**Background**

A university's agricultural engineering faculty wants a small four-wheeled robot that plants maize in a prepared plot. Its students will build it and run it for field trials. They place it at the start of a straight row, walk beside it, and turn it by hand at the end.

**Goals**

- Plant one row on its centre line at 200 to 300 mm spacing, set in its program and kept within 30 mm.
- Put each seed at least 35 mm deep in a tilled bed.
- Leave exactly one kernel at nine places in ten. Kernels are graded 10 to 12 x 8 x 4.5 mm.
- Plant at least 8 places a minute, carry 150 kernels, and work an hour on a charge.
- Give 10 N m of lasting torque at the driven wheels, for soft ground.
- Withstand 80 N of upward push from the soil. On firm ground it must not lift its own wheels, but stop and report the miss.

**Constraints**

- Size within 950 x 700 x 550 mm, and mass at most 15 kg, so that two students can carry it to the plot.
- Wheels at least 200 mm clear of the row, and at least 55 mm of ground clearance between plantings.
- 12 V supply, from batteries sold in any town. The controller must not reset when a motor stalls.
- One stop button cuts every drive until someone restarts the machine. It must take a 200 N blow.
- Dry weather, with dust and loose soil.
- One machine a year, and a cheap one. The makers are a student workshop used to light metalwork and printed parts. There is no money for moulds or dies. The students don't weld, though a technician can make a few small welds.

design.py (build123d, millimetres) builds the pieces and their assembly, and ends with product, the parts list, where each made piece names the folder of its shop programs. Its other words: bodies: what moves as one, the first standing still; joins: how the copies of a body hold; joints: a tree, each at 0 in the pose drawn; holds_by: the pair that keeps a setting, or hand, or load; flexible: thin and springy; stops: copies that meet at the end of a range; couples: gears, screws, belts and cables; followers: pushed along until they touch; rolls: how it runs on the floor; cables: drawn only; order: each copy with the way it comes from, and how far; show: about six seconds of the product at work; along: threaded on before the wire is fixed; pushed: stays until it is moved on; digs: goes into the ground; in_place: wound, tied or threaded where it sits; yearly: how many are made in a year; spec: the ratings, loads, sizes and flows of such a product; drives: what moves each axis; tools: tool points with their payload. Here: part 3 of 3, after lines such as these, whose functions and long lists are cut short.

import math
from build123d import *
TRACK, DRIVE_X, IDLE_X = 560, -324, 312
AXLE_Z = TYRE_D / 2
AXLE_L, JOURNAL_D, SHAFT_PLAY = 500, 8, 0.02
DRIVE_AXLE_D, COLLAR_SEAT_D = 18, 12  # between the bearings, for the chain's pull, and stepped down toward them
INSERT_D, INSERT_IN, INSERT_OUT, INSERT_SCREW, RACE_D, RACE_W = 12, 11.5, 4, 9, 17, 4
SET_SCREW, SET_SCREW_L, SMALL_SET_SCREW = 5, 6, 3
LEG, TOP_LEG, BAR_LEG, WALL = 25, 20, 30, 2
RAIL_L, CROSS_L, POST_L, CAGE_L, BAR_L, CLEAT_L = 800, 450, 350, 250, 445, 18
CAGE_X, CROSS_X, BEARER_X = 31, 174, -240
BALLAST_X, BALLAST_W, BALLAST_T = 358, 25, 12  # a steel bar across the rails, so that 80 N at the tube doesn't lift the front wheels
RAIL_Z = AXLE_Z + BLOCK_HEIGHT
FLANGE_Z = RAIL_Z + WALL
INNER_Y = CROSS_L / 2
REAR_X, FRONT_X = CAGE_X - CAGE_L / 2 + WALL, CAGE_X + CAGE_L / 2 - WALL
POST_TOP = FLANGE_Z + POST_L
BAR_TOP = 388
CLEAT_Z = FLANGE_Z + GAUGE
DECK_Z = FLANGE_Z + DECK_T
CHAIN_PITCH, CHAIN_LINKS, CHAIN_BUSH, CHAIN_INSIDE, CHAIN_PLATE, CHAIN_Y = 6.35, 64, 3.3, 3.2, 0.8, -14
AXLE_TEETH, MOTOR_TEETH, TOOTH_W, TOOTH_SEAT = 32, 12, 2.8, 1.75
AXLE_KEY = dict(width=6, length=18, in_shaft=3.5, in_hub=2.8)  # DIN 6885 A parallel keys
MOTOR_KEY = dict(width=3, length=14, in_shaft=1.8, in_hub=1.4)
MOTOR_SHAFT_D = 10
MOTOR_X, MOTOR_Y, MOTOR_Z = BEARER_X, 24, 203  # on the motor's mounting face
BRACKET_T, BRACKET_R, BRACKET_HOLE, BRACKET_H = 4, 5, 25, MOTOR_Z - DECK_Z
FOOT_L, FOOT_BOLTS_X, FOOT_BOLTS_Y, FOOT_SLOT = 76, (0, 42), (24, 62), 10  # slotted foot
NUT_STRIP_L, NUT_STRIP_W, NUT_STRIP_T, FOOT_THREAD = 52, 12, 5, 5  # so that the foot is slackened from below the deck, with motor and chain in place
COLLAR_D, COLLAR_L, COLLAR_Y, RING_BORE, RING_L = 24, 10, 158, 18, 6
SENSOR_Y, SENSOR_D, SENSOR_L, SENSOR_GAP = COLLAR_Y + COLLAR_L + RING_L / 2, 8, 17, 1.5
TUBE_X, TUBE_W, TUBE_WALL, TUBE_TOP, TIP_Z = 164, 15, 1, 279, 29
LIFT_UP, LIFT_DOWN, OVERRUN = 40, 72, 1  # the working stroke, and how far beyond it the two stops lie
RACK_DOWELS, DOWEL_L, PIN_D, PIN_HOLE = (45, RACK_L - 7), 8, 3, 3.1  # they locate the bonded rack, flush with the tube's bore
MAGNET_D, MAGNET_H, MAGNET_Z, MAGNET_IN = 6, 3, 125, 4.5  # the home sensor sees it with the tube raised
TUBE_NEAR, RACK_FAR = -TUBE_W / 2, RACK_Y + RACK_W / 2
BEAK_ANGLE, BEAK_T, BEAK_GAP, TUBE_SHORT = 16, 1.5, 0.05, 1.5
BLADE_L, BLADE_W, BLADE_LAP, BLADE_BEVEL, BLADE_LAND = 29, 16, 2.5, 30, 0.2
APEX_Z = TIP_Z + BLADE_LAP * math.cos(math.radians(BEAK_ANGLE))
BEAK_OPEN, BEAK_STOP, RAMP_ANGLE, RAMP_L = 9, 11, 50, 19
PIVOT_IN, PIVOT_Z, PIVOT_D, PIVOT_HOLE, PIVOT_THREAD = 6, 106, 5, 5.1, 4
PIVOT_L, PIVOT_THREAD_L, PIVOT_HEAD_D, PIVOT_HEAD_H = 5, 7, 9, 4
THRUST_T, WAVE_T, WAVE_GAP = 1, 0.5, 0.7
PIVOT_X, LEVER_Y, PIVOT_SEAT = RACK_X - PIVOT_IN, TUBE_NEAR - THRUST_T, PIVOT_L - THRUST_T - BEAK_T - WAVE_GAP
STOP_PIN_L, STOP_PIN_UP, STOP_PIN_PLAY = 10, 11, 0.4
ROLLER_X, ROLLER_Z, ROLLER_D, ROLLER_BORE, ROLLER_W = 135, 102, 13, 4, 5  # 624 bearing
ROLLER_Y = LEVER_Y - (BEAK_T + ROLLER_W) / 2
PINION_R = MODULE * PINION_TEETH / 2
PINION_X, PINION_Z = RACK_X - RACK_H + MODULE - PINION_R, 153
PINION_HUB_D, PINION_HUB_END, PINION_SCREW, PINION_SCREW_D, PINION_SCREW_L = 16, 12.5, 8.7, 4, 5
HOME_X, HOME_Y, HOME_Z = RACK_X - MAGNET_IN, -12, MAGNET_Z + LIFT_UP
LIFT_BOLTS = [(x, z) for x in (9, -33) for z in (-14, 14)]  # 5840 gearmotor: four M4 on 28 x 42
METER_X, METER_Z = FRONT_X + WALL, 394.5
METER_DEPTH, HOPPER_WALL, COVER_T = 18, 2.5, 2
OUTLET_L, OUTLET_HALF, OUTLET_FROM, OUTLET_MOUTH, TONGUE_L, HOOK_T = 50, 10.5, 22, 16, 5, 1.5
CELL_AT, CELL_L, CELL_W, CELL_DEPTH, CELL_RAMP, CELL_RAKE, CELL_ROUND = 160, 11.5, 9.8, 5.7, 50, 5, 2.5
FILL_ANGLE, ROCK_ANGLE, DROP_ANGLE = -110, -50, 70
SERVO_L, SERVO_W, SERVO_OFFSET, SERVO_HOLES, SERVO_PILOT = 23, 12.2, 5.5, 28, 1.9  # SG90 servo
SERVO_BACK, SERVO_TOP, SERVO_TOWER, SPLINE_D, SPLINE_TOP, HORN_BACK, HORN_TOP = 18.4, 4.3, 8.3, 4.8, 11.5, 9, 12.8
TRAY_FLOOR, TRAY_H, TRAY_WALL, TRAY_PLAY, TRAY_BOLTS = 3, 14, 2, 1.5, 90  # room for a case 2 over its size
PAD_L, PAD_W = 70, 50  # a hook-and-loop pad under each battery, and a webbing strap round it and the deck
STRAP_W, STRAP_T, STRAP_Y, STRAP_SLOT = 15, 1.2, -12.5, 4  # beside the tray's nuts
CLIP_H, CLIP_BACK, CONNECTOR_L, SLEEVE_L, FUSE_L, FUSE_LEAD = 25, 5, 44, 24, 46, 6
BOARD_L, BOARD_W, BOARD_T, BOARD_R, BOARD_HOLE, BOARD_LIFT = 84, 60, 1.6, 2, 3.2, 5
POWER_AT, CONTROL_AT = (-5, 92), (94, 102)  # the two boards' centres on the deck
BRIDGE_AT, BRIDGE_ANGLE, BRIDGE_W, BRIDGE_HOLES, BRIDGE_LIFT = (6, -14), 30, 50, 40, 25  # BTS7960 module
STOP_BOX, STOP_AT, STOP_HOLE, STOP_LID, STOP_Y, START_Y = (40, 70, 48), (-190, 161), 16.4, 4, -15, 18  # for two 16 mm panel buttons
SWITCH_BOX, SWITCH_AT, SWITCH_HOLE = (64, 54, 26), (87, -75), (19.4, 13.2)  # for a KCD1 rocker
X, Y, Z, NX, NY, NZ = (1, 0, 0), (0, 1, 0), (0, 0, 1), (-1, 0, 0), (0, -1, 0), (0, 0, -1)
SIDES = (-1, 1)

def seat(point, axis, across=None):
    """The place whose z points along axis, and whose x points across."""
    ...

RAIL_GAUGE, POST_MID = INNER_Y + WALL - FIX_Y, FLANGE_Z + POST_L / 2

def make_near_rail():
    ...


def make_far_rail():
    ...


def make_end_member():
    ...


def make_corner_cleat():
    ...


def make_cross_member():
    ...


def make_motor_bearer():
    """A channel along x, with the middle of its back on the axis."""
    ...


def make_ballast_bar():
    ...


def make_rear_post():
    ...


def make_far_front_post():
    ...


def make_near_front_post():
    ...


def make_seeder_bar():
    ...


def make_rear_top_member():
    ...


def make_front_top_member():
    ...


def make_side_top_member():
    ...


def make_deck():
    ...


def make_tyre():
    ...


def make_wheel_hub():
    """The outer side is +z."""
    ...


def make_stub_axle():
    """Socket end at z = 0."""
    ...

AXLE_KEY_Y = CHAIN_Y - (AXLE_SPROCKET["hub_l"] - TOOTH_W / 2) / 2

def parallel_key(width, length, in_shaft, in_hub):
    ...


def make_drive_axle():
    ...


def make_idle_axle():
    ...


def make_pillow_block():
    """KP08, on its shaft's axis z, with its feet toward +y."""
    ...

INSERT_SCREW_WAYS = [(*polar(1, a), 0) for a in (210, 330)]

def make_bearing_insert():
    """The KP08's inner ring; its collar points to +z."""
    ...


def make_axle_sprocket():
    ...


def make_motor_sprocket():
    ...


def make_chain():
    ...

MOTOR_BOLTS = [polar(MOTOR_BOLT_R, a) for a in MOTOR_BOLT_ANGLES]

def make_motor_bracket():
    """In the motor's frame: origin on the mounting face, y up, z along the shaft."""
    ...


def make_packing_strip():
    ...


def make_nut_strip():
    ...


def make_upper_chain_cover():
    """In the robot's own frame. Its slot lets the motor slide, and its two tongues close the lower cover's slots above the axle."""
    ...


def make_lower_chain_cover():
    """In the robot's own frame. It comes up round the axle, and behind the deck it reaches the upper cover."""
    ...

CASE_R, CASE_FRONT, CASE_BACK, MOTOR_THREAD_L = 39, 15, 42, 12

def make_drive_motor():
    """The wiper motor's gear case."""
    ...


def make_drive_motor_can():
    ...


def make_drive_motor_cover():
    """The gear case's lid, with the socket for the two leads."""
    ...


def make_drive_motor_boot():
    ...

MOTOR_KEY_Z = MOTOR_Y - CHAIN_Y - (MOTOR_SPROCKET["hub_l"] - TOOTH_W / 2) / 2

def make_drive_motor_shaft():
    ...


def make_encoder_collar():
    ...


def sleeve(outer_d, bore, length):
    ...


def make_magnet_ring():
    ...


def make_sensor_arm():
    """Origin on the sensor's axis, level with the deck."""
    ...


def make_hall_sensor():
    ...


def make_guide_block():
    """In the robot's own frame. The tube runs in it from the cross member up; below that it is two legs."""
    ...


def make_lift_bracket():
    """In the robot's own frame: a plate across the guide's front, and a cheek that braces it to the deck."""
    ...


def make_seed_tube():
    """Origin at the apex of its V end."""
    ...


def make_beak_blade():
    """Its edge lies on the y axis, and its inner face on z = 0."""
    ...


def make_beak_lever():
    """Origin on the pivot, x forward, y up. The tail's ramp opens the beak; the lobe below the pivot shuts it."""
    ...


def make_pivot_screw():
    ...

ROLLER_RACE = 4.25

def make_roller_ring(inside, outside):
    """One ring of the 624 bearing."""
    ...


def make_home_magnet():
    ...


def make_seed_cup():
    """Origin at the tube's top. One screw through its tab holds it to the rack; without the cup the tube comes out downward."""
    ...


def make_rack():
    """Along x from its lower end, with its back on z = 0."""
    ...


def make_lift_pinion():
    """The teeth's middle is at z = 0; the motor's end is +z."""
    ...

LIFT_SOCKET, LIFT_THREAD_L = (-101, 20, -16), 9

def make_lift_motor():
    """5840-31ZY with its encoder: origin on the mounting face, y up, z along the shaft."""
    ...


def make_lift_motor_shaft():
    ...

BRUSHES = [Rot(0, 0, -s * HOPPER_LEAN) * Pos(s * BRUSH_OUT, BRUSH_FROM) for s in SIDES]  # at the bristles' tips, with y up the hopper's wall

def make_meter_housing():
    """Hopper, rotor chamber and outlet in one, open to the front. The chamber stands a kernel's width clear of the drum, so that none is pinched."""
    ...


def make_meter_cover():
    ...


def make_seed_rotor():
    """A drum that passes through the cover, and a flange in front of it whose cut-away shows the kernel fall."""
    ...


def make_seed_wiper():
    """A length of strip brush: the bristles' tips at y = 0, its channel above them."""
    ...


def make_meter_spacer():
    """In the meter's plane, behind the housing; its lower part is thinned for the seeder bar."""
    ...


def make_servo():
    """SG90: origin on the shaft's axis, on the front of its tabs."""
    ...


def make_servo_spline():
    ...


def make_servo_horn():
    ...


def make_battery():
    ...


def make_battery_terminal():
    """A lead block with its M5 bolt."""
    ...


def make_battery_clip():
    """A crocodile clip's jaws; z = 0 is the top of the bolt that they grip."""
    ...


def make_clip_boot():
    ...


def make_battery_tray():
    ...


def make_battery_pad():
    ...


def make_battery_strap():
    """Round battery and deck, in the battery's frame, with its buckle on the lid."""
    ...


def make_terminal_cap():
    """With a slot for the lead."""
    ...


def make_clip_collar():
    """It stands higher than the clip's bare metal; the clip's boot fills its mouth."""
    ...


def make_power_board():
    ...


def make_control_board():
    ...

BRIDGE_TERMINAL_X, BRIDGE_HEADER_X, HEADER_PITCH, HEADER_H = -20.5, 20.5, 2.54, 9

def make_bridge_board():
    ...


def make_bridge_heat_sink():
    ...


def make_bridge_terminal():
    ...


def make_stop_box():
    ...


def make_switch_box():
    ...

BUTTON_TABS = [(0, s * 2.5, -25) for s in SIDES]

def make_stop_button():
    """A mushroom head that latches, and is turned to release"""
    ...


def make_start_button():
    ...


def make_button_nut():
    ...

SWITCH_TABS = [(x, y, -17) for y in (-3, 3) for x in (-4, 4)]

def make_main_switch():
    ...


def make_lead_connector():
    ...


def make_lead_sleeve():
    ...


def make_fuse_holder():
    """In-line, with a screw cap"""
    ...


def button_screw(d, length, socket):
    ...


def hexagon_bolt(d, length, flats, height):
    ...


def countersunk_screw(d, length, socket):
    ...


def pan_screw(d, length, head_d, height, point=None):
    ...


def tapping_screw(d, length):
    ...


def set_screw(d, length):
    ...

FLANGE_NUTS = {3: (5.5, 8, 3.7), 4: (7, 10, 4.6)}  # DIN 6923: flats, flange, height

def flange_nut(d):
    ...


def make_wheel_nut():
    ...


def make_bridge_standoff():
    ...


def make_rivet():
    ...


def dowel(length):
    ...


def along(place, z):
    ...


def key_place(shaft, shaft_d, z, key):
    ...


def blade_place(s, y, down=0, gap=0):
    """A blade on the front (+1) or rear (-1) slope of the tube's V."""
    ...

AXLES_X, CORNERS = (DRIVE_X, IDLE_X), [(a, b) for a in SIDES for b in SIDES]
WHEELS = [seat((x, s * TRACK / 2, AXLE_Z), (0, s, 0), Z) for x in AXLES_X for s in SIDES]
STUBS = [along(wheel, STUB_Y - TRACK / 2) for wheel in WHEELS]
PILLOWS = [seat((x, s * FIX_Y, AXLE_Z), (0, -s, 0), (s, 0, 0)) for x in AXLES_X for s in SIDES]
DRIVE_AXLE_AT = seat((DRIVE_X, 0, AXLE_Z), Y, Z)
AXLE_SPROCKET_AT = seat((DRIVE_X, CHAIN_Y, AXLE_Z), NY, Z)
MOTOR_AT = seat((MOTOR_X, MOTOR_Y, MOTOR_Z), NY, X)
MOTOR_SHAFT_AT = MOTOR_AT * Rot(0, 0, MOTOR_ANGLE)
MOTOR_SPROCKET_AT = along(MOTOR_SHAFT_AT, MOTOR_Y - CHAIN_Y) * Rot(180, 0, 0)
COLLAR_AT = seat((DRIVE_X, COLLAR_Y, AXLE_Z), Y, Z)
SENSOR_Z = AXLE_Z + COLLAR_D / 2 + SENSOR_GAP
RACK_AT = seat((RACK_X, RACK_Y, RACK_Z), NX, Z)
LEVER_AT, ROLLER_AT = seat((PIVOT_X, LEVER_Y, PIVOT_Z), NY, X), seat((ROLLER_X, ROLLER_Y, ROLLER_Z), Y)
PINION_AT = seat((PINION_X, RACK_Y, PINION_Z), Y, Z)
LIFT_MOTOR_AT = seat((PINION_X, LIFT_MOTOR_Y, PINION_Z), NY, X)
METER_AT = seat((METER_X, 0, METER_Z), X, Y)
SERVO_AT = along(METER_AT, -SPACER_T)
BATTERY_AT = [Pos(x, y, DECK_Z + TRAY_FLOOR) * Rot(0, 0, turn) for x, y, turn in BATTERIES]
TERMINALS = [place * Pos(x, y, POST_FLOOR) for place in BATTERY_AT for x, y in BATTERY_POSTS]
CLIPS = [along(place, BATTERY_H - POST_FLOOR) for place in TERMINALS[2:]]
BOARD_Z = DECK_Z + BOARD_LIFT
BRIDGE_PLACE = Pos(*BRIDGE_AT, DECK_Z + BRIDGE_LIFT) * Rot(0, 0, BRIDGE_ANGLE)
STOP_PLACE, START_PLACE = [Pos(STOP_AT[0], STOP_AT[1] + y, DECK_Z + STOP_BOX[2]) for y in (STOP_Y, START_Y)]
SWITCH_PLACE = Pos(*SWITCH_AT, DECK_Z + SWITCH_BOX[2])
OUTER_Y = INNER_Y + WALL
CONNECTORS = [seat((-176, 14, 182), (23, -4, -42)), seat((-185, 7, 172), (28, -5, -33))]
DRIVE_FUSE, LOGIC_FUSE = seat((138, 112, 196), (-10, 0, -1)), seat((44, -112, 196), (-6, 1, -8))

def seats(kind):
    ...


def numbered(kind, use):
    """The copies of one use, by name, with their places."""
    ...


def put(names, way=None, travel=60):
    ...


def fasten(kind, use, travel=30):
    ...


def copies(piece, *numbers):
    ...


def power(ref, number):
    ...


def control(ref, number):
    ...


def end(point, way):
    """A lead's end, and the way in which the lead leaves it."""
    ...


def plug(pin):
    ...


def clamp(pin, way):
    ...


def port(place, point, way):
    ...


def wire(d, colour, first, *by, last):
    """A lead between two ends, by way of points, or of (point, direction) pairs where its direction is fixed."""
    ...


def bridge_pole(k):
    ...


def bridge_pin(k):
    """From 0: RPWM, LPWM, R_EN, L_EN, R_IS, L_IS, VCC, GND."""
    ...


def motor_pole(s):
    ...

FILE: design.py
def lift_pin(k):
    """From 0: motor, encoder ground, A, B, encoder supply, motor."""
    return port(LIFT_MOTOR_AT, Vector(LIFT_SOCKET) + Vector(0, 0, 5 - 2 * k), Y)


def switch_lead(k, lane):
    """From a tab of the main switch, out through the door of its box."""
    door = Vector(SWITCH_AT[0] - SWITCH_BOX[0] / 2, SWITCH_AT[1] + lane, DECK_Z + 4)
    x, y, _ = SWITCH_TABS[k]
    return port(SWITCH_PLACE, SWITCH_TABS[k], NZ), end((SWITCH_AT[0] + x - 6, SWITCH_AT[1] + (y + lane) / 2, DECK_Z + 2), NX), end(door, NX)


def button_lead(button, k, lane):
    """From a tab of the stop or start button, out through the door of their box."""
    door = Vector(STOP_AT[0] + STOP_BOX[0] / 2, STOP_AT[1] + lane, DECK_Z + 6)
    return port(button, BUTTON_TABS[k], NZ), end(door, X)


def through(place, length):
    return [port(place, (0, 0, z), Z) for z in (-1, length + 1)]


def fuse_end(holder, k):
    """Where a lead is soldered into the holder's first (0) or second (1) end."""
    return port(holder, (0, 0, (FUSE_LEAD, FUSE_L - FUSE_LEAD)[k]), (NZ, Z)[k])


def battery_lug(k):
    return port(TERMINALS[k], (0, 4, 10), Y)


def clip_lead(k, sleeved=0):
    """From the clip's metal, out through its boot."""
    return [port(CLIPS[k], (0, 0, z), Z) for z in (CLIP_BACK, CLIP_H + sleeved + 1)]


POWER_WIRE, LIGHT_WIRE, JUMPER = 2.8, 1.6, 1.4  # 2.5 mm2; AWG 22 and AWG 24, the largest that JST XH and PH contacts take
RIBBON, SENSOR_CABLE = 1.2, 2.4  # the servo's three cores; the Hall sensor's three in one sheath
LIE = DECK_Z + 1.5
SERVO_WAY = [(124, 30, 395), (110, 33, 382), (104, 38, 330), (122, 64, 284), (106, 92, 226), (50, 104, 200), (-14, 112, 186)]
HOME_WAY = [(157, -55, 163), (168, -105, 146), (170, -148, 152), (170, -142, 178), (166, -104, 188), (142, -56, 192), (118, -10, 204), (112, 50, 200)]
LEADS = [
    wire(POWER_WIRE, "red", *clip_lead(0), (148, 130, 256), (154, 115, 224), through(DRIVE_FUSE, FUSE_L)[0], last=fuse_end(DRIVE_FUSE, 0)),
    wire(POWER_WIRE, "red", fuse_end(DRIVE_FUSE, 1), through(DRIVE_FUSE, FUSE_L)[1], (54, 116, 184), (28, 140, 174), (21, 150, 151), last=clamp(power("J1", 1), Y)),
    wire(POWER_WIRE, "black", *clip_lead(1, SLEEVE_L), (60, 146, 281), (92, 145, 268), (98, 132, 238), (80, 124, 212), (52, 125, 194), (20, 138, 178), (13, 149, 152),
         last=clamp(power("J1", 2), Y)),
    wire(POWER_WIRE, "red", clamp(power("J2", 2), NY), (7, 45, 143), (-17, 22, 161), (-43, -3, 168), (-42, -26, 162), last=bridge_pole(0)),
    wire(POWER_WIRE, "black", clamp(power("J2", 1), NY), (1, 50, 141), (-28, 26, 154), (-53, -7, 164), (-45, -33, 161), last=bridge_pole(1)),
    wire(POWER_WIRE, "red", motor_pole(1), (-199, 61, 236), (-191, 32, 214), *through(CONNECTORS[0], CONNECTOR_L), (-134, 5, 132), (-87, -18, 138), (-46, -43, 154), last=bridge_pole(2)),
    wire(POWER_WIRE, "#1fa58a", motor_pole(-1), (-195, 66, 226), (-189, 40, 215), (-191, 14, 194), *through(CONNECTORS[1], CONNECTOR_L), (-136, -5, 130), (-84, -32, 134), (-42, -49, 152),
         last=bridge_pole(3)),
    wire(LIGHT_WIRE, "orange", battery_lug(0), (53, -115, 210), last=fuse_end(LOGIC_FUSE, 0)),
    wire(LIGHT_WIRE, "orange", fuse_end(LOGIC_FUSE, 1), (-4, -92, 140), (4, -66, 166), (42, -26, 206), (46, 45, 204), (60, 76, 176),
         last=plug(control("J1", 1))),
    wire(LIGHT_WIRE, "black", battery_lug(1), (146, -95, 208), (112, -45, 200), (82, 25, 208), (70, 74, 186), last=plug(control("J1", 2))),
    *[wire(LIGHT_WIRE, "red", *switch_lead(k, lane), (41 - lane, -66, 142), (52 + lane, -40, 180), (62 + lane, 20, 214), (64 + lane, 100, 208), (66 + lane, 124, 176),
           last=plug(control("J2", k - 1))) for k, lane in ((2, 1.2), (3, 3.6))],
    wire(LIGHT_WIRE, "black", *button_lead(STOP_PLACE, 0, -3.6), (-130, 150, LIE), (-92, 128, LIE + 3), (-64, 60, LIE), (-78, -8, LIE), (-114, -48, LIE), (-147, -122, LIE), (-127, -163, LIE),
         (-74, -138, LIE), (-30, -92, 131), (25, -78, 133), *[(p, -way) for p, way in switch_lead(1, -1.2)[:0:-1]], last=switch_lead(1, -1.2)[0]),
    wire(LIGHT_WIRE, "black", *switch_lead(0, -3.6), (30, -88, 131), (34, -124, LIE), (12, -172, LIE), (-32, -160, LIE), (-48, -100, LIE + 3),
         (-58, -48, 142), (-60, 30, 172), (-34, 92, 184), (-6, 113, 166), last=plug(power("J3", 4))),
    *[wire(LIGHT_WIRE, colour, *button_lead(button, k, lane), (-100, 166 + 2 * lane, 136), (-44, 146 + 2 * lane, 164), (-15 + 2.5 * pin, 122 + pin, 166), last=plug(power("J3", pin)))
      for colour, button, k, lane, pin in (("#b9bcc2", STOP_PLACE, 1, -1.2, 1), ("white", START_PLACE, 0, 1.2, 2), ("red", START_PLACE, 1, 3.6, 3))],
    wire(LIGHT_WIRE, "red", plug(power("J4", 1)), (-18, 60, 180), (-4, 36, 214), (22, 22, 204), last=lift_pin(0)),
    wire(LIGHT_WIRE, "white", plug(power("J4", 2)), (-12, 60, 176), (4, 44, 202), (24, 33, 196), last=lift_pin(5)),
    *[wire(RIBBON, colour, port(SERVO_AT, (SERVO_OFFSET + SERVO_L / 2, k * RIBBON, 2.5 - SERVO_BACK), X),
           *[(x, y + k * RIBBON, z + k * RIBBON) for x, y, z in SERVO_WAY], last=plug(power("J5", k + 2)))
      for k, colour in enumerate(("orange", "red", "#6b4a32"), -1)],
    wire(SENSOR_CABLE, "#9a9da2", end((DRIVE_X, SENSOR_Y, SENSOR_Z + SENSOR_L), Z), (-313, 165, 148), (-286, 146, 144), (-235, 116, 133), (-150, 113, 133), (-55, 128, 152), (26, 128, 192),
         (70, 129, 182), last=plug(control("J6", 2))),
    *[wire(JUMPER, colour, end((HOME_X, HOME_Y - SENSOR_L, HOME_Z + 1.5 * k), NY), *[(x + k * (y > -60), y + k * (z < 180), z + 1.5 * k) for x, y, z in HOME_WAY], last=plug(control("J7", k + 2)))
      for k, colour in enumerate(("#1fa58a", "#2d62d0", "red"), -1)],
    *[wire(JUMPER, colour, plug(control("J5", k + 1)), (90 + 3 * k, 72, 182), (66 + k, 50 + 2 * k, 200 + 3 * k), (39, 26 + 2 * k, 194 + 2 * k), last=lift_pin(pin))
      for k, (colour, pin) in enumerate((("#2d62d0", 4), ("yellow", 2), ("#1fa58a", 3), ("black", 1)))],
    wire(JUMPER, "#2d62d0", plug(control("J3", 1)), (46, 80, 176), (-10, 52, 180), (-66, 10, 160), (-78, -52, 142), (-40, -66, 162), (10, -27, 196), last=bridge_pin(0)),
    wire(JUMPER, "white", plug(control("J3", 2)), (48, 82, 186), (10, 40, 208), (-40, -6, 180), (-66, -42, 152), (-34, -56, 178), (14, -17, 204), last=bridge_pin(1)),
    *[wire(JUMPER, colour, plug(control("J3", k + 1)), (53 - k, 82 + 2 * k, 174 + 2 * k), (52 - 2 * k, 46, 196 + 4 * k), (33 - 2 * k, 4, 188 + 2 * k), last=bridge_pin(pin))
      for k, (colour, pin) in enumerate((("#1fa58a", 2), ("#b9bcc2", 3), ("red", 6), ("#6b4a32", 7)), 2)],
    *[wire(JUMPER, colour, plug(control("J4", k + 1)), (46, 104 + 2 * k, 166 + 2 * k), (6, 96 + 2 * k, 180 + 3 * k), (-33, 87 + 2.5 * k, 166 + 2 * k), last=plug(power("J6", k + 1)))
      for k, colour in enumerate(("white", "yellow", "#2d62d0", "orange", "red", "#1fa58a"))],
]

if __name__ == "__main__":
    end_member, cleat, rear_post, side_top = make_end_member(), make_corner_cleat(), make_rear_post(), make_side_top_member()
    tyre, hub, stub, pillow, insert = make_tyre(), make_wheel_hub(), make_stub_axle(), make_pillow_block(), make_bearing_insert()
    battery, terminal, tray, clip, boot, wiper = make_battery(), make_battery_terminal(), make_battery_tray(), make_battery_clip(), make_clip_boot(), make_seed_wiper()
    connector, nut_strip, pad, blade = make_lead_connector(), make_nut_strip(), make_battery_pad(), make_beak_blade()
    strap, cap, collar = make_battery_strap(), make_terminal_cap(), make_clip_collar()

    def fitted(kind, piece):
        return [place * piece for place in seats(kind)]

    assembly = Compound(children=[
        Location((0, -OUTER_Y, RAIL_Z)) * make_near_rail(),  # Near rail-1
        Location((0, OUTER_Y, RAIL_Z), (0, 0, 180)) * make_far_rail(),  # Far rail-1
        *[Location((s * RAIL_L / 2, 0, FLANGE_Z), (0, 0, s * 90)) * end_member for s in SIDES],  # End member
        *[seat((a * (RAIL_L / 2 - WALL), b * INNER_Y, CLEAT_Z), (0, -b, 0), (0, 0, a * b)) * cleat for a, b in CORNERS],  # Corner cleat
        Location((CROSS_X, 0, FLANGE_Z), (0, 0, -90)) * make_cross_member(),  # Cross member-1
        seat((BEARER_X, 0, RAIL_Z), NZ, NY) * make_motor_bearer(),  # Motor bearer-1
        Location((BALLAST_X, 0, FLANGE_Z)) * make_ballast_bar(),  # Ballast bar-1
        Location((MOTOR_X, MOTOR_Y + sum(FOOT_BOLTS_Y) / 2, RAIL_Z + WALL / 2), (0, 0, 90)) * make_packing_strip(),  # Packing strip-1
        Location((0, 0, FLANGE_Z)) * make_deck(),  # Deck-1
        seat((REAR_X, -INNER_Y, POST_MID), Y, Z) * rear_post,  # Rear post-1
        seat((REAR_X, INNER_Y, POST_MID), X, Z) * rear_post,  # Rear post-2
        seat((FRONT_X, -INNER_Y, POST_MID), NX, Z) * make_near_front_post(),  # Near front post-1
        seat((FRONT_X, INNER_Y, POST_MID), NY, Z) * make_far_front_post(),  # Far front post-1
        seat((FRONT_X - WALL, 0, BAR_TOP), NZ, NY) * make_seeder_bar(),  # Seeder bar-1
        seat((REAR_X - WALL, 0, POST_TOP + WALL), NZ, Y) * make_rear_top_member(),  # Rear top member-1
        seat((FRONT_X + WALL, 0, POST_TOP + WALL), NZ, NY) * make_front_top_member(),  # Front top member-1
        *[seat((CAGE_X, s * OUTER_Y, POST_TOP + 2 * WALL), NZ, (s, 0, 0)) * side_top for s in SIDES],  # Side top member
        DRIVE_AXLE_AT * make_drive_axle(),  # Drive axle-1
        key_place(DRIVE_AXLE_AT, DRIVE_AXLE_D, AXLE_KEY_Y, AXLE_KEY) * parallel_key(**AXLE_KEY),  # Axle key-1
        seat((IDLE_X, 0, AXLE_Z), Y, Z) * make_idle_axle(),  # Idle axle-1
        *[place * pillow for place in PILLOWS],  # Pillow block
        *[place * insert for place in PILLOWS],  # Bearing insert
        *[place * stub for place in STUBS],  # Stub axle
        *[place * hub for place in WHEELS],  # Wheel hub
        *[place * tyre for place in WHEELS],  # Tyre
        AXLE_SPROCKET_AT * make_axle_sprocket(),  # Axle sprocket-1
        MOTOR_SPROCKET_AT * make_motor_sprocket(),  # Motor sprocket-1
        seat((DRIVE_X, CHAIN_Y, AXLE_Z), NY, X) * make_chain(),  # Chain-1
        Location() * make_lower_chain_cover(),  # Lower chain cover-1
        Location() * make_upper_chain_cover(),  # Upper chain cover-1
        MOTOR_AT * make_motor_bracket(),  # Motor bracket-1
        *[Location((MOTOR_X + x, MOTOR_Y + sum(FOOT_BOLTS_Y) / 2, DECK_Z + BRACKET_T + NUT_STRIP_T / 2), (0, 0, 90)) * nut_strip for x in FOOT_BOLTS_X],  # Nut strip
        MOTOR_AT * make_drive_motor(),  # Drive motor-1
        MOTOR_AT * make_drive_motor_can(),  # Drive motor can-1
        MOTOR_AT * make_drive_motor_cover(),  # Drive motor cover-1
        MOTOR_AT * make_drive_motor_boot(),  # Drive motor boot-1
        MOTOR_SHAFT_AT * make_drive_motor_shaft(),  # Drive motor shaft-1
        key_place(MOTOR_SHAFT_AT, MOTOR_SHAFT_D, MOTOR_KEY_Z, MOTOR_KEY) * parallel_key(**MOTOR_KEY),  # Motor key-1
        COLLAR_AT * make_encoder_collar(),  # Encoder collar-1
        along(COLLAR_AT, COLLAR_L) * make_magnet_ring(),  # Magnet ring-1
        Location((DRIVE_X, SENSOR_Y, DECK_Z)) * make_sensor_arm(),  # Sensor arm-1
        Location((DRIVE_X, SENSOR_Y, SENSOR_Z)) * make_hall_sensor(),  # Hall sensor-1
        Location() * make_guide_block(),  # Guide block-1
        Location() * make_lift_bracket(),  # Lift bracket-1
        seat((HOME_X, HOME_Y, HOME_Z), NY) * make_hall_sensor(),  # Home sensor-1
        ROLLER_AT * make_roller_ring(ROLLER_BORE / 2, ROLLER_RACE - 0.02),  # Roller inner ring-1
        ROLLER_AT * make_roller_ring(ROLLER_RACE + 0.02, ROLLER_D / 2),  # Roller outer ring-1
        LIFT_MOTOR_AT * make_lift_motor(),  # Lift motor-1
        LIFT_MOTOR_AT * Rot(0, 0, 90) * make_lift_motor_shaft(),  # Lift motor shaft-1
        PINION_AT * make_lift_pinion(),  # Lift pinion-1
        Location((TUBE_X, 0, APEX_Z)) * make_seed_tube(),  # Seed tube-1
        Location((TUBE_X, 0, TUBE_TOP)) * make_seed_cup(),  # Seed cup-1
        RACK_AT * make_rack(),  # Rack-1
        *[RACK_AT * Pos(x, 0, -TUBE_WALL) * dowel(DOWEL_L) for x in RACK_DOWELS],  # Rack dowel
        seat((HOME_X, TUBE_NEAR, MAGNET_Z), Y) * make_home_magnet(),  # Home magnet-1
        seat((PIVOT_X, LEVER_Y - BEAK_T, PIVOT_Z + STOP_PIN_UP), Y) * dowel(STOP_PIN_L),  # Stop pin-1
        blade_place(1, 0, down=BLADE_LAP) * blade,  # Beak blade-1
        blade_place(-1, LEVER_Y + BLADE_W / 2, gap=BEAK_GAP) * blade,  # Beak blade-2
        LEVER_AT * make_beak_lever(),  # Beak lever-1
        along(LEVER_AT, -THRUST_T) * sleeve(10, 5.3, THRUST_T),  # Thrust washer-1
        along(LEVER_AT, BEAK_T) * sleeve(10, 5.3, WAVE_T),  # Wave washer-1
        along(LEVER_AT, BEAK_T + WAVE_GAP) * make_pivot_screw(),  # Pivot screw-1
        METER_AT * make_meter_housing(),  # Meter housing-1
        along(METER_AT, METER_DEPTH) * make_meter_cover(),  # Meter cover-1
        METER_AT * make_meter_spacer(),  # Meter spacer-1
        *[along(METER_AT, HOPPER_WALL) * place * wiper for place in BRUSHES],  # Seed wiper
        METER_AT * make_seed_rotor(),  # Seed rotor-1
        SERVO_AT * make_servo(),  # Servo-1
        SERVO_AT * make_servo_spline(),  # Servo spline-1
        SERVO_AT * Rot(0, 0, CELL_AT - 90) * make_servo_horn(),  # Servo horn-1
        *[along(place, -TRAY_FLOOR) * pad for place in BATTERY_AT],  # Battery pad
        *[along(place, -TRAY_FLOOR) * tray for place in BATTERY_AT],  # Battery tray
        *[place * strap for place in BATTERY_AT],  # Battery strap
        *[place * battery for place in BATTERY_AT],  # Battery
        *[place * terminal for place in TERMINALS],  # Battery terminal
        *[place * clip for place in CLIPS],  # Battery clip
        *[place * boot for place in CLIPS],  # Clip boot
        *[place * cap for place in TERMINALS[:2]],  # Terminal cap
        *[place * collar for place in TERMINALS[2:]],  # Clip collar
        Location((*POWER_AT, BOARD_Z)) * make_power_board(),  # Power board-1
        Location((*CONTROL_AT, BOARD_Z)) * make_control_board(),  # Control board-1
        BRIDGE_PLACE * make_bridge_board(),  # Bridge board-1
        BRIDGE_PLACE * make_bridge_heat_sink(),  # Bridge heat sink-1
        BRIDGE_PLACE * Pos(BRIDGE_TERMINAL_X, 0, BOARD_T) * make_bridge_terminal(),  # Bridge terminal-1
        Location((*STOP_AT, DECK_Z)) * make_stop_box(),  # Stop box-1
        STOP_PLACE * make_stop_button(),  # Stop button-1
        along(STOP_PLACE, -STOP_LID - 3) * make_button_nut(),  # Stop button nut-1
        START_PLACE * make_start_button(),  # Start button-1

        along(START_PLACE, -STOP_LID - 3) * make_button_nut(),  # Start button nut-1
        Location((*SWITCH_AT, DECK_Z)) * make_switch_box(),  # Switch box-1
        SWITCH_PLACE * make_main_switch(),  # Main switch-1
        *[place * connector for place in CONNECTORS],  # Lead connector
        along(CLIPS[1], CLIP_H) * make_lead_sleeve(),  # Lead sleeve-1
        DRIVE_FUSE * make_fuse_holder(),  # Drive fuse-1
        LOGIC_FUSE * make_fuse_holder(),  # Logic fuse-1
        *fitted("Rivet", make_rivet()),  # Rivet
        *fitted("Deck bolt", button_screw(4, 16, 2.5)),  # Deck bolt
        *fitted("Bearer bolt", button_screw(4, 20, 2.5)),  # Bearer bolt
        *fitted("Bearing bolt", button_screw(4, 12, 2.5)),  # Bearing bolt
        *fitted("Nut M4", flange_nut(4)),  # Nut M4
        *fitted("Foot washer", sleeve(10, 5.3, 1)),  # Foot washer
        *fitted("Foot bolt", button_screw(5, 25, 3)),  # Foot bolt
        *fitted("Short foot bolt", button_screw(5, 20, 3)),  # Short foot bolt
        *fitted("Roller screw", button_screw(ROLLER_BORE, 30, 2.5)),  # Roller screw
        *fitted("Motor screw", hexagon_bolt(6, 14, 10, 4)),  # Motor screw
        *fitted("Set screw M5", set_screw(SET_SCREW, SET_SCREW_L)),  # Set screw M5
        *fitted("Set screw M3", set_screw(SMALL_SET_SCREW, SMALL_SET_SCREW)),  # Set screw M3
        *fitted("Pinion screw", set_screw(PINION_SCREW_D, PINION_SCREW_L)),  # Pinion screw
        *fitted("Wheel washer", sleeve(20, 10.5, 2)),  # Wheel washer
        *fitted("Wheel nut", make_wheel_nut()),  # Wheel nut
        *fitted("Tapping screw 13", tapping_screw(2.9, 13)),  # Tapping screw 13
        *fitted("Tapping screw 19", tapping_screw(2.9, 19)),  # Tapping screw 19
        *fitted("Lift motor screw", countersunk_screw(4, 14, 2.5)),  # Lift motor screw
        *fitted("Meter bolt", countersunk_screw(3, 16, 2)),  # Meter bolt
        *fitted("Pan screw M3x10", pan_screw(3, 10, 5.6, 2.4)),  # Pan screw M3x10
        *fitted("Servo screw", tapping_screw(2.2, 8)),  # Servo screw
        *fitted("Rotor screw", pan_screw(2, 8, 4, 1.6)),  # Rotor screw
        *fitted("Hopper bolt", pan_screw(3, 30, 5.6, 2.4)),  # Hopper bolt
        *fitted("Board spacer", sleeve(6, 3.2, BOARD_LIFT)),  # Board spacer
        *fitted("Bridge standoff", make_bridge_standoff()),  # Bridge standoff
        *fitted("Pan screw M3x20", pan_screw(3, 20, 5.6, 2.4)),  # Pan screw M3x20
        *fitted("Tray bolt", countersunk_screw(3, 16, 2)),  # Tray bolt
        *fitted("Nut M3", flange_nut(3)),  # Nut M3
    ])


def made(name, material, finish):
    return {name: {"folder": name.lower().replace(" ", "_"), "material": material, "finish": finish}}


def bought(name, finish, material, grams, *threads):
    return {"bought": name, "finish": finish, "material": material, "grams": grams} | ({"threads": list(threads)} if threads else {})


def tapped(d, pitch, start, end):
    return {"male": False, "d": d, "pitch": pitch, "from": list(start), "to": list(end)}


ANGLE_FINISH, WHITE_PRINT, ORANGE_PRINT = "#e6e8ea anodised aluminium", "#f1f2f4 plastic", "#ff7a10 plastic"
ANGLES = ("Near rail", "Far rail", "End member", "Corner cleat", "Cross member", "Rear post", "Near front post", "Far front post",
          "Seeder bar", "Rear top member", "Front top member", "Side top member")
WIPER_MOTOR = "wiper motor 12 V 50 W with worm gear and keyed shaft, 65 rpm, 4 N m"
LIFT_MOTOR = "5840-31ZY DC motor 12 V 19 W with worm gear and Hall encoder, 68 rpm, 1.6 N m"
ROLLER = "624-2RS sealed ball bearing 4 x 13 x 5"
SERVO = "SG90 micro servo 5 V 1 W"
PILLOW_BLOCK = "KP08 pillow block ball bearing unit, 8 mm bore"
BATTERY = "YTZ5S gel lead-acid battery 12 V 5 Ah"
CLIP = "insulated crocodile clip 15 A"
BRIDGE = "BTS7960 motor driver module 12 V 43 A"
BUTTON_THREAD = {"male": True, "d": 16, "pitch": 1, "from": [0, 0, 0], "to": [0, 0, -10]}
GEARING = AXLE_TEETH / MOTOR_TEETH * 0.95
PLANT_SPACING = 250
LIFT_FORCE, LIFT_PEAK = 110, 200  # lasting, within the motor's rating; and for a moment, at the driver's upper current limit


def wheel_parts(*numbers):
    return [name for piece in ("Bearing insert", "Stub axle", "Wheel hub", "Tyre", "Wheel washer", "Wheel nut") for name in copies(piece, *numbers)]


def bearings(first, use):
    return [put(copies("Pillow block", first) + copies("Bearing insert", first), NY), put(copies("Pillow block", first + 1) + copies("Bearing insert", first + 1), Y),
            *fasten("Set screw M3", use, 10)]


def wheel(number):
    way = NY if number % 2 else Y
    return [{"group": f"wheel {number}", "steps": [put(f"Wheel hub-{number}"), put(f"Tyre-{number}", way)]}, put(f"@wheel {number}", way)]


product = {
    "name": "Maize seed-dropping robot",
    "yearly": 1,  # a student prototype
    "pieces": {
        **{name: made(name, "aluminium 6063-T6", ANGLE_FINISH)[name] for name in ANGLES},
        **made("Motor bearer", "aluminium 6063-T6", ANGLE_FINISH),
        **made("Ballast bar", "mild steel S235", "blackened steel"),
        **made("Packing strip", "aluminium 6063-T6", "aluminium"),
        **made("Deck", "plywood", "#dcae8c varnish"),
        **made("Drive axle", "steel C45", "blackened steel"),
        **made("Idle axle", "hardened shaft steel", "chrome"),
        **made("Stub axle", "stainless steel 303", "stainless steel"),
        **made("Wheel hub", "PA12", "#f6f5ee plastic"),
        **made("Axle sprocket", "steel C45", "blackened steel"),
        **made("Motor sprocket", "steel C45", "blackened steel"),
        **made("Motor bracket", "aluminium 5052-H32", ANGLE_FINISH),
        **made("Nut strip", "mild steel S235", "blackened steel"),
        **made("Encoder collar", "aluminium 6061-T6", "aluminium"),
        **made("Sensor arm", "PETG", "black plastic"),
        **made("Lower chain cover", "PETG", "black plastic"),
        **made("Upper chain cover", "PETG", "black plastic"),
        **made("Guide block", "PETG", WHITE_PRINT),
        **made("Lift bracket", "PETG", WHITE_PRINT),
        **made("Lift pinion", "stainless steel 303", "stainless steel"),
        **made("Seed tube", "stainless steel 304", "#e6e8ea stainless steel"),
        **made("Beak blade", "stainless steel 304", "stainless steel"),
        **made("Beak lever", "stainless steel 304", "stainless steel"),
        **made("Seed cup", "PETG", ORANGE_PRINT),
        **made("Rack", "aluminium 6061-T6", ANGLE_FINISH),
        **made("Meter housing", "PETG", WHITE_PRINT),
        **made("Meter cover", "acrylic", "clear"),
        **made("Meter spacer", "PETG", WHITE_PRINT),
        **made("Seed rotor", "PETG", ORANGE_PRINT),
        **made("Battery tray", "PETG", "black plastic"),
        **made("Terminal cap", "PETG", ORANGE_PRINT),
        **made("Clip collar", "PETG", ORANGE_PRINT),
        **made("Power board", "FR4", "#c0201e plastic"),
        **made("Control board", "FR4", "#1d4f9c plastic"),
        **made("Stop box", "PETG", ORANGE_PRINT),
        **made("Switch box", "PETG", "#e9dfc0 plastic"),
        "Tyre": bought("semi-pneumatic tyre 8 x 1.75, diamond tread", "black rubber", "rubber", 480),
        "Pillow block": bought(PILLOW_BLOCK, "zinc", "zinc", 32),
        "Bearing insert": bought(PILLOW_BLOCK, "steel", "bearing steel 100Cr6", 7, *[
            tapped(SMALL_SET_SCREW, 0.5, *[(r * x, r * y, INSERT_SCREW) for r in (INSERT_D / 2, JOURNAL_D / 2)]) for x, y, _ in INSERT_SCREW_WAYS]),
        "Chain": bought(f"roller chain 25H, {CHAIN_LINKS} links", "#7a6052 paint", "steel", 60),
        "Drive motor": bought(WIPER_MOTOR, "aluminium", "aluminium A380", 410, *[tapped(6, 1, (x, y, 0), (x, y, -MOTOR_THREAD_L)) for x, y in MOTOR_BOLTS]),
        "Drive motor can": bought(WIPER_MOTOR, "#45484b paint", "steel", 760),
        "Drive motor cover": bought(WIPER_MOTOR, "black plastic", "PA6-GF30", 30),
        "Drive motor boot": bought(WIPER_MOTOR, "black plastic", "PA6", 3),
        "Drive motor shaft": bought(WIPER_MOTOR, "steel", "steel C45", 43),
        "Magnet ring": bought("bonded ferrite magnet ring 24 x 18 x 6, 24 poles", "dark grey plastic", "ferrite", 5),
        "Hall sensor": bought("Hall latch sensor 5 V, 8 mm barrel, with lead", "black plastic", "PBT-GF30", 4),
        "Home sensor": bought("unipolar Hall switch 5 V, 8 mm barrel, with lead", "black plastic", "PBT-GF30", 4),
        "Home magnet": {"bought": f"MAGNET {MAGNET_D}x{MAGNET_H}"},
        "Axle key": bought("DIN 6885 A parallel key 6 x 6 x 18", "steel", "steel C45", 4.7),
        "Motor key": bought("DIN 6885 A parallel key 3 x 3 x 14", "steel", "steel C45", 0.9),
        "Lift motor": bought(LIFT_MOTOR, "zinc", "zinc", 350, *[tapped(4, 0.7, (x, y, 0), (x, y, -LIFT_THREAD_L)) for x, y in LIFT_BOLTS]),
        "Lift motor shaft": bought(LIFT_MOTOR, "steel", "steel C45", 15),
        "Roller inner ring": bought(ROLLER, "steel", "bearing steel 100Cr6", 1.2),
        "Roller outer ring": bought(ROLLER, "steel", "bearing steel 100Cr6", 2),
        "Pivot screw": bought("shoulder screw 5 x 5, M4", "stainless steel", "stainless steel 303", 3.3,
                              {"male": True, "d": PIVOT_THREAD, "pitch": 0.7, "from": [0, 0, -PIVOT_L], "to": [0, 0, -PIVOT_L - PIVOT_THREAD_L]}),
        "Thrust washer": {"bought": "NYLON M5"},
        "Wave washer": {"bought": "DIN137 M5"},
        "Seed wiper": bought("nylon strip brush, channel 2.5 x 3, bristles 0.3 x 9, cut to 15", "#f0c4c4 plastic", "PA6", 0.4) | {"flexible": True},
        "Servo": bought(SERVO, "#2459c9 plastic", "PC", 8),
        "Servo spline": bought(SERVO, "white plastic", "acetal (POM)", 0.5, tapped(2, 0.4, (0, 0, SPLINE_TOP), (0, 0, SPLINE_TOP - 5.5))),
        "Servo horn": bought("double-arm horn for a 21-tooth spline", "white plastic", "PA6", 0.5),
        "Battery": bought(BATTERY, "#1c1d20 plastic", "ABS", 1620),
        "Battery terminal": bought(BATTERY, "zinc steel", "lead", 12),
        "Battery pad": bought(f"self-adhesive hook-and-loop pad {PAD_L} x {PAD_W}, both halves", "black plastic", "PA6", 4),
        "Battery strap": bought(f"webbing strap {STRAP_W} mm with buckle", "black plastic", "PA6", 15) | {"flexible": True},
        "Drive fuse": bought("in-line holder with a 6 x 30 fuse 15 A", "black plastic", "PA6", 6),
        "Logic fuse": bought("in-line holder with a 6 x 30 fuse 1 A", "black plastic", "PA6", 6),
        "Battery clip": bought(CLIP, "zinc steel", "steel", 1.1),
        "Clip boot": bought(CLIP, "#e8281e plastic", "PVC", 2),
        "Bridge board": bought(BRIDGE, "#1b3560 plastic", "FR4", 20),
        "Bridge heat sink": bought(BRIDGE, "black paint", "aluminium 6063-T6", 40),
        "Bridge terminal": bought(BRIDGE, "#3f9e4d plastic", "PA6", 6),
        "Stop button": bought("emergency stop button 16 mm, latching mushroom head 29 mm, 1 NC, 3 A", "#e8281e plastic", "PC", 14, BUTTON_THREAD),
        "Start button": bought("momentary push button 16 mm, flush head, 1 NO, 3 A", "black plastic", "PC", 6, BUTTON_THREAD),
        **{f"{name} button nut": bought("panel nut M16 x 1", "black plastic", "PA6", 1, tapped(16, 1, (0, 0, 0), (0, 0, 3))) for name in ("Stop", "Start")},
        "Main switch": bought("KCD1 double-pole rocker switch 6 A", "black plastic", "PA6", 5),
        "Stop pin": {"bought": f"ISO2338 {PIN_D}x{STOP_PIN_L}"},
        "Rack dowel": {"bought": f"ISO2338 {PIN_D}x{DOWEL_L}"},
        "Rivet": {"bought": "RIVET 4x4", "finish": "aluminium"},
        "Deck bolt": {"bought": "ISO7380 M4x16", "finish": "zinc steel"},
        "Bearer bolt": {"bought": "ISO7380 M4x20", "finish": "zinc steel"},
        "Bearing bolt": {"bought": "ISO7380 M4x12", "finish": "zinc steel"},
        "Foot washer": {"bought": "ISO7089 M5"},
        "Foot bolt": {"bought": "ISO7380 M5x25", "finish": "zinc steel"},
        "Short foot bolt": {"bought": "ISO7380 M5x20", "finish": "zinc steel"},
        "Motor screw": {"bought": "ISO4017 M6x14", "finish": "blackened steel"},
        "Set screw M5": {"bought": "ISO4026 M5x6"},
        "Set screw M3": {"bought": "ISO4026 M3x3"},
        "Pinion screw": {"bought": f"ISO4026 M{PINION_SCREW_D}x{PINION_SCREW_L}"},
        "Wheel washer": {"bought": "ISO7089 M10"},
        "Wheel nut": {"bought": "ISO7040 M10"},
        "Tapping screw 13": {"bought": "TAPPING 2.9x13"},
        "Tapping screw 19": {"bought": "TAPPING 2.9x19"},
        "Roller screw": {"bought": "ISO7380 M4x30", "finish": "zinc steel"},
        "Lift motor screw": {"bought": "ISO10642 M4x14", "finish": "zinc steel"},
        "Meter bolt": {"bought": "ISO10642 M3x16", "finish": "zinc steel"},
        "Pan screw M3x10": {"bought": "ISO7045 M3x10"},
        "Servo screw": {"bought": "TAPPING 2.2x8"},
        "Rotor screw": {"bought": "ISO7045 M2x8"},
        "Hopper bolt": {"bought": "ISO7045 M3x30"},
        "Pan screw M3x20": {"bought": "ISO7045 M3x20"},
        "Tray bolt": {"bought": "ISO10642 M3x16"},
        "Board spacer": bought("nylon spacer 6 x 3.2 x 5", "black plastic", "PA6", 0.1),
        "Bridge standoff": bought("nylon hexagon standoff M3 x 25, tapped through", "black plastic", "PA6", 0.6, tapped(3, 0.5, (0, 0, 0), (0, 0, BRIDGE_LIFT))),
        "Lead connector": bought("insulated bullet connector pair 15 A", "black plastic", "PVC", 3),
        "Lead sleeve": bought("heat-shrink sleeve 8 mm", "black plastic", "PVC", 0.5),
        **{f"Nut M{d}": bought(f"DIN 6923 serrated flange nut M{d}", "zinc steel", "steel", grams, tapped(d, pitch, (0, 0, 0), (0, 0, FLANGE_NUTS[d][2])))
           for d, pitch, grams in ((3, 0.5, 0.7), (4, 0.7, 1.3))},
    },
    "bodies": {
        "frame": ["Near rail-1"],
        "drive axle": ["Drive axle-1", "Axle key-1", "Axle sprocket-1", "Encoder collar-1", "Magnet ring-1", *wheel_parts(1, 2),
                       *numbered("Set screw M5", "axle"), *numbered("Set screw M5", "drive stubs"), *numbered("Set screw M3", "drive inserts")],
        "idle axle": ["Idle axle-1", *wheel_parts(3, 4), *numbered("Set screw M5", "idle stubs"), *numbered("Set screw M3", "idle inserts")],
        "motor shaft": ["Drive motor shaft-1", "Motor key-1", "Motor sprocket-1", *numbered("Set screw M5", "motor")],
        "seed tube": ["Seed tube-1", "Beak blade-1", "Seed cup-1", "Rack-1", "Stop pin-1", *copies("Rack dowel", 1, 2), "Home magnet-1",
                      "Pivot screw-1", "Thrust washer-1", "Wave washer-1", *numbered("Pan screw M3x10", "cup")],
        "jaw": ["Beak lever-1", "Beak blade-2"],
        "roller": ["Roller outer ring-1"],
        "pinion": ["Lift motor shaft-1", "Lift pinion-1", "Pinion screw-1"],
        "rotor": ["Servo spline-1", "Servo horn-1", "Seed rotor-1", "Rotor screw-1"],
    },
    "joins": [
        *[[f"Tyre-{n}", f"Wheel hub-{n}", "press"] for n in (1, 2, 3, 4)],  # stretched over the rim's flange on to its seat
        *[[f"Battery-{n}", f"Battery tray-{n}", "rests"] for n in (1, 2)],
        *[[f"Battery strap-{n}", f"Battery-{n}", "rests"] for n in (1, 2)],  # on the lid, and buckled tight under the deck
        *[[f"Terminal cap-{n}", f"Battery terminal-{n}", "press"] for n in (1, 2)],
        *[[f"Clip collar-{n}", f"Battery terminal-{n + 2}", "press"] for n in (1, 2)],
        *[[f"Battery pad-{n}", other, "glue"] for n in (1, 2) for other in ("Deck-1", f"Battery-{n}")],  # one half is stuck to each
        *[[f"Battery clip-{n}", f"Battery terminal-{n + 2}", "clamp"] for n in (1, 2)],
        ["Magnet ring-1", "Encoder collar-1", "glue"],
        ["Hall sensor-1", "Sensor arm-1", "glue"],
        ["Home sensor-1", "Guide block-1", "glue"],
        ["Beak blade-1", "Seed tube-1", "weld"],  # TIG, down both sides
        ["Beak blade-2", "Beak lever-1", "weld"],  # TIG, a fillet behind the blade
        ["Rack-1", "Seed tube-1", "glue"],  # epoxy over the rack's whole back
        *[[part, "Rack-1", "glue"] for part in ("Stop pin-1", *copies("Rack dowel", 1, 2), "Home magnet-1")],
        *[[f"Seed wiper-{n}", "Meter housing-1", "glue"] for n in (1, 2)],  # by its channel
        ["Servo horn-1", "Servo spline-1", "press"],  # pushed on to the spline's 21 teeth and kept by the rotor's screw
        ["Main switch-1", "Switch box-1", "snap"],
    ],
    "joints": [
        {"name": "drive axle", "type": "hinge", "on": "frame", "moves": "drive axle", "at": [DRIVE_X, 0, AXLE_Z], "axis": Y},
        {"name": "idle axle", "type": "hinge", "on": "frame", "moves": "idle axle", "at": [IDLE_X, 0, AXLE_Z], "axis": Y},
        {"name": "motor shaft", "type": "hinge", "on": "frame", "moves": "motor shaft", "at": [MOTOR_X, MOTOR_Y, MOTOR_Z], "axis": Y},
        {"name": "lift", "type": "slide", "on": "frame", "moves": "seed tube", "at": [TUBE_X, 0, PINION_Z], "axis": Z, "range": [-LIFT_DOWN - OVERRUN, LIFT_UP + OVERRUN]},
        {"name": "beak", "type": "hinge", "on": "seed tube", "moves": "jaw", "at": [PIVOT_X, LEVER_Y, PIVOT_Z], "axis": Y, "range": [0, BEAK_STOP],
         "holds_by": ["Wave washer-1", "Beak lever-1"]},
        {"name": "roller", "type": "hinge", "on": "frame", "moves": "roller", "at": [ROLLER_X, ROLLER_Y, ROLLER_Z], "axis": Y},
        {"name": "pinion", "type": "hinge", "on": "frame", "moves": "pinion", "at": [PINION_X, 0, PINION_Z], "axis": Y},
        {"name": "rotor", "type": "hinge", "on": "frame", "moves": "rotor", "at": [METER_X, 0, METER_Z], "axis": X, "range": [FILL_ANGLE, DROP_ANGLE]},
    ],
    "stops": [
        {"joint": "lift", "at": -LIFT_DOWN - OVERRUN, "between": ["Seed cup-1", "Guide block-1"]},
        {"joint": "lift", "at": LIFT_UP + OVERRUN, "between": ["Pivot screw-1", "Guide block-1"]},
        {"joint": "beak", "at": 0, "between": ["Beak blade-2", "Seed tube-1"]},
        {"joint": "beak", "at": BEAK_STOP, "between": ["Beak lever-1", "Stop pin-1"]},
    ],
    "followers": [{"joint": "beak", "between": ["Beak lever-1", "Roller outer ring-1"], "pushed": True}],
    "couples": [
        {"follows": "motor shaft", "drive": "drive axle", "between": ["Motor sprocket-1", "Axle sprocket-1"], "belt": "Chain-1"},
        {"follows": "pinion", "drive": "lift", "ratio": -math.degrees(1 / PINION_R), "between": ["Lift pinion-1", "Rack-1"]},
    ],
    "drives": [  # neither motor has a brake: its self-locking worm holds the axis
        {"joint": "drive axle", "by": ["Drive motor-1", "Drive motor shaft-1"], "rated": round(4 * GEARING), "peak": round(12 * GEARING), "speed": 146, "brake": True},
        {"joint": "lift", "by": ["Lift motor-1", "Lift motor shaft-1"], "rated": LIFT_FORCE, "peak": LIFT_PEAK, "speed": 85, "brake": True},
        {"joint": "rotor", "by": ["Servo-1", "Servo spline-1"], "rated": 0.06, "peak": 0.18, "speed": 600},
    ],
    "tools": [{"on": "Seed tube-1", "at": [TUBE_X, 0, TIP_Z], "payload_kg": 8}],  # the soil's resistance to the beak
    "rolls": {"along": X, "wheels": [["drive axle", "Tyre-1"], ["idle axle", "Tyre-3"]], "driven_by": "drive axle"},
    "digs": ["Seed tube-1", "Beak blade-1", "Beak blade-2", "Beak lever-1"],  # the beak goes 43 into the tilled soil while the wheels stand still
    # Drive rail, 12 V 15 A: far battery, clips, 15 A fuse in the plus lead, power board J1 and its fuse, 16 A stop relay; from there
    #   J2 to the BTS7960 bridge and on to the wiper motor (4.5 A, 14 A stalled), in 2.5 mm2;
    #   the DRV8871 and J4 to the lift motor (rated 1.6 A, 6.5 A stalled). The chip limits it to 1.1 A, 70 N, which is less than lifts the front wheels:
    #   on hard ground the encoder stops short, and the miss is flagged. BOOST raises the limit to 2.6 A, 200 N, to open the beak against the soil and to draw it out;
    #   the Nano gives it only while the beak is in the soil, and for one second a plant at most, as the chip can't carry it for good.
    # Servo rail, 5 V 1 A: a converter behind the same relay, J5 to the servo (0.7 A stalled), with its pulse.
    # Stop loop, 12 V 35 mA: power board J3, the stop button, one pole of the main switch, the relay's coil. The start button feeds it until the relay
    #   holds itself. Open, it cuts all three drives, and they stay cut until start is pressed again; the worms hold wheels and tube, so there is no brake to feed.
    # Logic rail, 12 V 0.5 A: near battery, 1 A fuse in the plus lead, control board J1 and its fuse, J2 to the main switch's other pole, the Nano.
    # Sensor rail, 5 V 0.1 A, from the Nano: J3 (the only PH plug) to the bridge's logic supply, two PWM and two enable inputs, J5 to the lift's encoder,
    #   J6 to the axle's Hall sensor, J7 to the home sensor, on which the lift is homed and without which the robot doesn't drive.
    # Control J4 to power J6 carries BOOST, the lift's two inputs, the servo's pulse, LIVE and the common ground. When LIVE falls, the Nano drops all its commands.
    "cables": LEADS,
    "order": [
        put("Near rail-1, Far rail-1"),
        put("End member-1, End member-2, Cross member-1", Z), *fasten("Rivet", "chassis"),
        put(copies("Corner cleat", 1, 2, 3, 4), Z), *fasten("Rivet", "cleats"),
        put("Deck-1", Z), put("Packing strip-1", NZ), put("Motor bearer-1", NZ), *fasten("Deck bolt", "deck"), *fasten("Bearer bolt", "deck"), *fasten("Nut M4", "deck"),
        put("Rear post-1, Rear post-2, Near front post-1, Far front post-1", Z), *fasten("Rivet", "posts"),
        {"group": "encoder", "steps": [put("Encoder collar-1"), put("Magnet ring-1", Y, 20)]},
        {"group": "drive axle", "steps": [put("Drive axle-1"), put("Axle key-1", Z, 20), put("Axle sprocket-1", NY, 260), put("@encoder", Y, 110), *fasten("Set screw M5", "axle"), *bearings(1, "drive inserts")]},
        {"group": "idle axle", "steps": [put("Idle axle-1"), *bearings(3, "idle inserts")]},
        put("@drive axle", NZ), put("@idle axle", NZ), *fasten("Bearing bolt", "bearings"), *fasten("Nut M4", "bearings"),
        put("Ballast bar-1", Z), *fasten("Bearer bolt", "ballast"), *fasten("Nut M4", "ballast"),
        put("Lower chain cover-1", NZ), *fasten("Tapping screw 19", "lower cover"),
        put("Motor bracket-1", Z), put(copies("Nut strip", 1, 2), Z), *fasten("Foot washer", "foot"), *fasten("Foot bolt", "foot"), *fasten("Short foot bolt", "foot"),
        put("Drive motor-1, Drive motor can-1, Drive motor cover-1, Drive motor boot-1, Drive motor shaft-1", Y), *fasten("Motor screw", "motor"),
        put("Motor key-1", [round(v, 4) + 0 for v in MOTOR_SHAFT_AT.x_axis.direction], 20), put("Motor sprocket-1", NY), *fasten("Set screw M5", "motor"),
        {"put": ["Chain-1"], "in_place": "wound"},
        put("Upper chain cover-1", Z, 120), *fasten("Tapping screw 19", "upper cover"),
        put(copies("Stub axle", 1, 3), NY), put(copies("Stub axle", 2, 4), Y), *fasten("Set screw M5", "drive stubs"), *fasten("Set screw M5", "idle stubs"),
        *[step for n in (1, 2, 3, 4) for step in wheel(n)], *fasten("Wheel washer", "wheels"), *fasten("Wheel nut", "wheels"),
        {"group": "guide", "steps": [put("Guide block-1"), put("Home sensor-1", NY, 30), put("Lift motor-1, Lift motor shaft-1", Y), *fasten("Lift motor screw", "lift", 20)]},
        put("@guide", Z, 110), *fasten("Tapping screw 13", "guide"),
        put("Lift bracket-1", Y, 100), *fasten("Tapping screw 13", "lift"), *fasten("Tapping screw 19", "lift"), *fasten("Tapping screw 19", "deck"),
        {"group": "tube", "steps": [put("Seed tube-1"), put("Beak blade-1", X, 20)]},
        {"group": "jaw", "steps": [put("Beak lever-1"), put("Beak blade-2", Y, 20)]},
        {"group": "plunger", "steps": [
            put("Rack-1"), put("Stop pin-1, Home magnet-1", NY, 20), put(copies("Rack dowel", 1, 2), X, 20), put("@tube", X),
            put("Thrust washer-1", NY, 20), put("@jaw", NY, 30), put("Wave washer-1", NY, 20), put("Pivot screw-1", NY, 20)]},
        put("@plunger", NZ, 210), put("Seed cup-1", Z, 40), *fasten("Pan screw M3x10", "cup"),
        put("Lift pinion-1", NY, 40), *fasten("Pinion screw", "pinion"),
        put("Roller inner ring-1, Roller outer ring-1", Y, 40), *fasten("Roller screw", "roller", 40), *fasten("Nut M4", "roller"),
        {"group": "sensor", "steps": [put("Sensor arm-1"), put("Hall sensor-1", Z)]},
        {"group": "stop", "steps": [put("Stop box-1"), put("Stop button-1, Start button-1", Z), put("Stop button nut-1, Start button nut-1", NZ)]},
        {"group": "switch", "steps": [put("Switch box-1"), put("Main switch-1", Z)]},
        put("@sensor", Z), put("@stop", Z), put("@switch", Z), *fasten("Tapping screw 19", "boxes"),
        *fasten("Board spacer", "boards"), *fasten("Bridge standoff", "boards"), *fasten("Pan screw M3x20", "bridge"),
        put("Power board-1, Control board-1, Battery tray-1, Battery tray-2", Z), put("Bridge board-1, Bridge heat sink-1, Bridge terminal-1", Z),
        *fasten("Pan screw M3x20", "boards"), *fasten("Pan screw M3x10", "bridge"), *fasten("Tray bolt", "boards"), *fasten("Nut M3", "boards"),
        put(copies("Battery pad", 1, 2), Z), put("Battery-1, Battery terminal-1, Battery terminal-2", Z, 100), put("Battery-2, Battery terminal-3, Battery terminal-4", Z, 100),
        {"put": copies("Battery strap", 1, 2), "in_place": "wound"}, put(copies("Terminal cap", 1, 2) + copies("Clip collar", 1, 2), Z, 30),
        put("Seeder bar-1", NX), *fasten("Rivet", "bar"),
        put("Rear top member-1, Front top member-1", Z), *fasten("Rivet", "top ends"),
        put(copies("Side top member", 1, 2), Z), *fasten("Rivet", "top sides"),
        {"group": "meter", "steps": [
            put("Meter housing-1"), put(copies("Seed wiper", 1, 2), X, 20), put("Meter spacer-1", NX), *fasten("Meter bolt", "throat"), *fasten("Nut M3", "throat"),
            put("Servo-1, Servo spline-1", NX), *fasten("Servo screw", "servo")]},
        put("@meter", X), *fasten("Meter bolt", "bar"), *fasten("Nut M3", "bar"),
        {"put": ["Meter cover-1"], "path": [[0, 0, TONGUE_L + 1], [40, 0, 0]]}, *fasten("Hopper bolt", "hopper", 40), *fasten("Nut M3", "hopper"),
        put("Servo horn-1", X), put("Seed rotor-1", X), *fasten("Rotor screw", "rotor"),
        put(copies("Lead connector", 1, 2), NY, 30),  # each is a plug and socket crimped to its lead
        put("Battery clip-1, Clip boot-1", Z), put("Battery clip-2, Clip boot-2", Z), put("Lead sleeve-1", Z, 30), put("Drive fuse-1, Logic fuse-1", Z, 30),
    ],
    "show": [  # one plant: rock a kernel into the cell, drop it into the raised tube's shut beak, drive on, plant it, lift, and drive to the next
        {"move": {"lift": LIFT_UP, "rotor": FILL_ANGLE}, "seconds": 0.6},
        *[{"move": {"rotor": angle}, "seconds": 0.15} for angle in (ROCK_ANGLE, FILL_ANGLE) * 2],
        {"move": {"rotor": DROP_ANGLE}, "seconds": 0.6},
        {"move": {"drive axle": round(math.degrees(PLANT_SPACING / AXLE_Z))}, "seconds": 1},
        {"move": {"lift": -LIFT_DOWN}, "seconds": 1.5},
        {"move": {"lift": LIFT_UP, "rotor": FILL_ANGLE}, "seconds": 1.5},
        {"move": {"drive axle": round(math.degrees(2 * PLANT_SPACING / AXLE_Z))}, "seconds": 1},
    ],
    "spec": {
        "grams": 14600,
        "size": [839, 616, 479], "volts": 12,
        "loads": [{"joint": "drive axle", "newton_metres": 10}, {"on": "Seed tube-1", "newtons": 80, "way": Z},  # the front wheels lift at 97 N
                  {"on": "Stop button-1", "newtons": 200, "way": NZ}],
    },
}
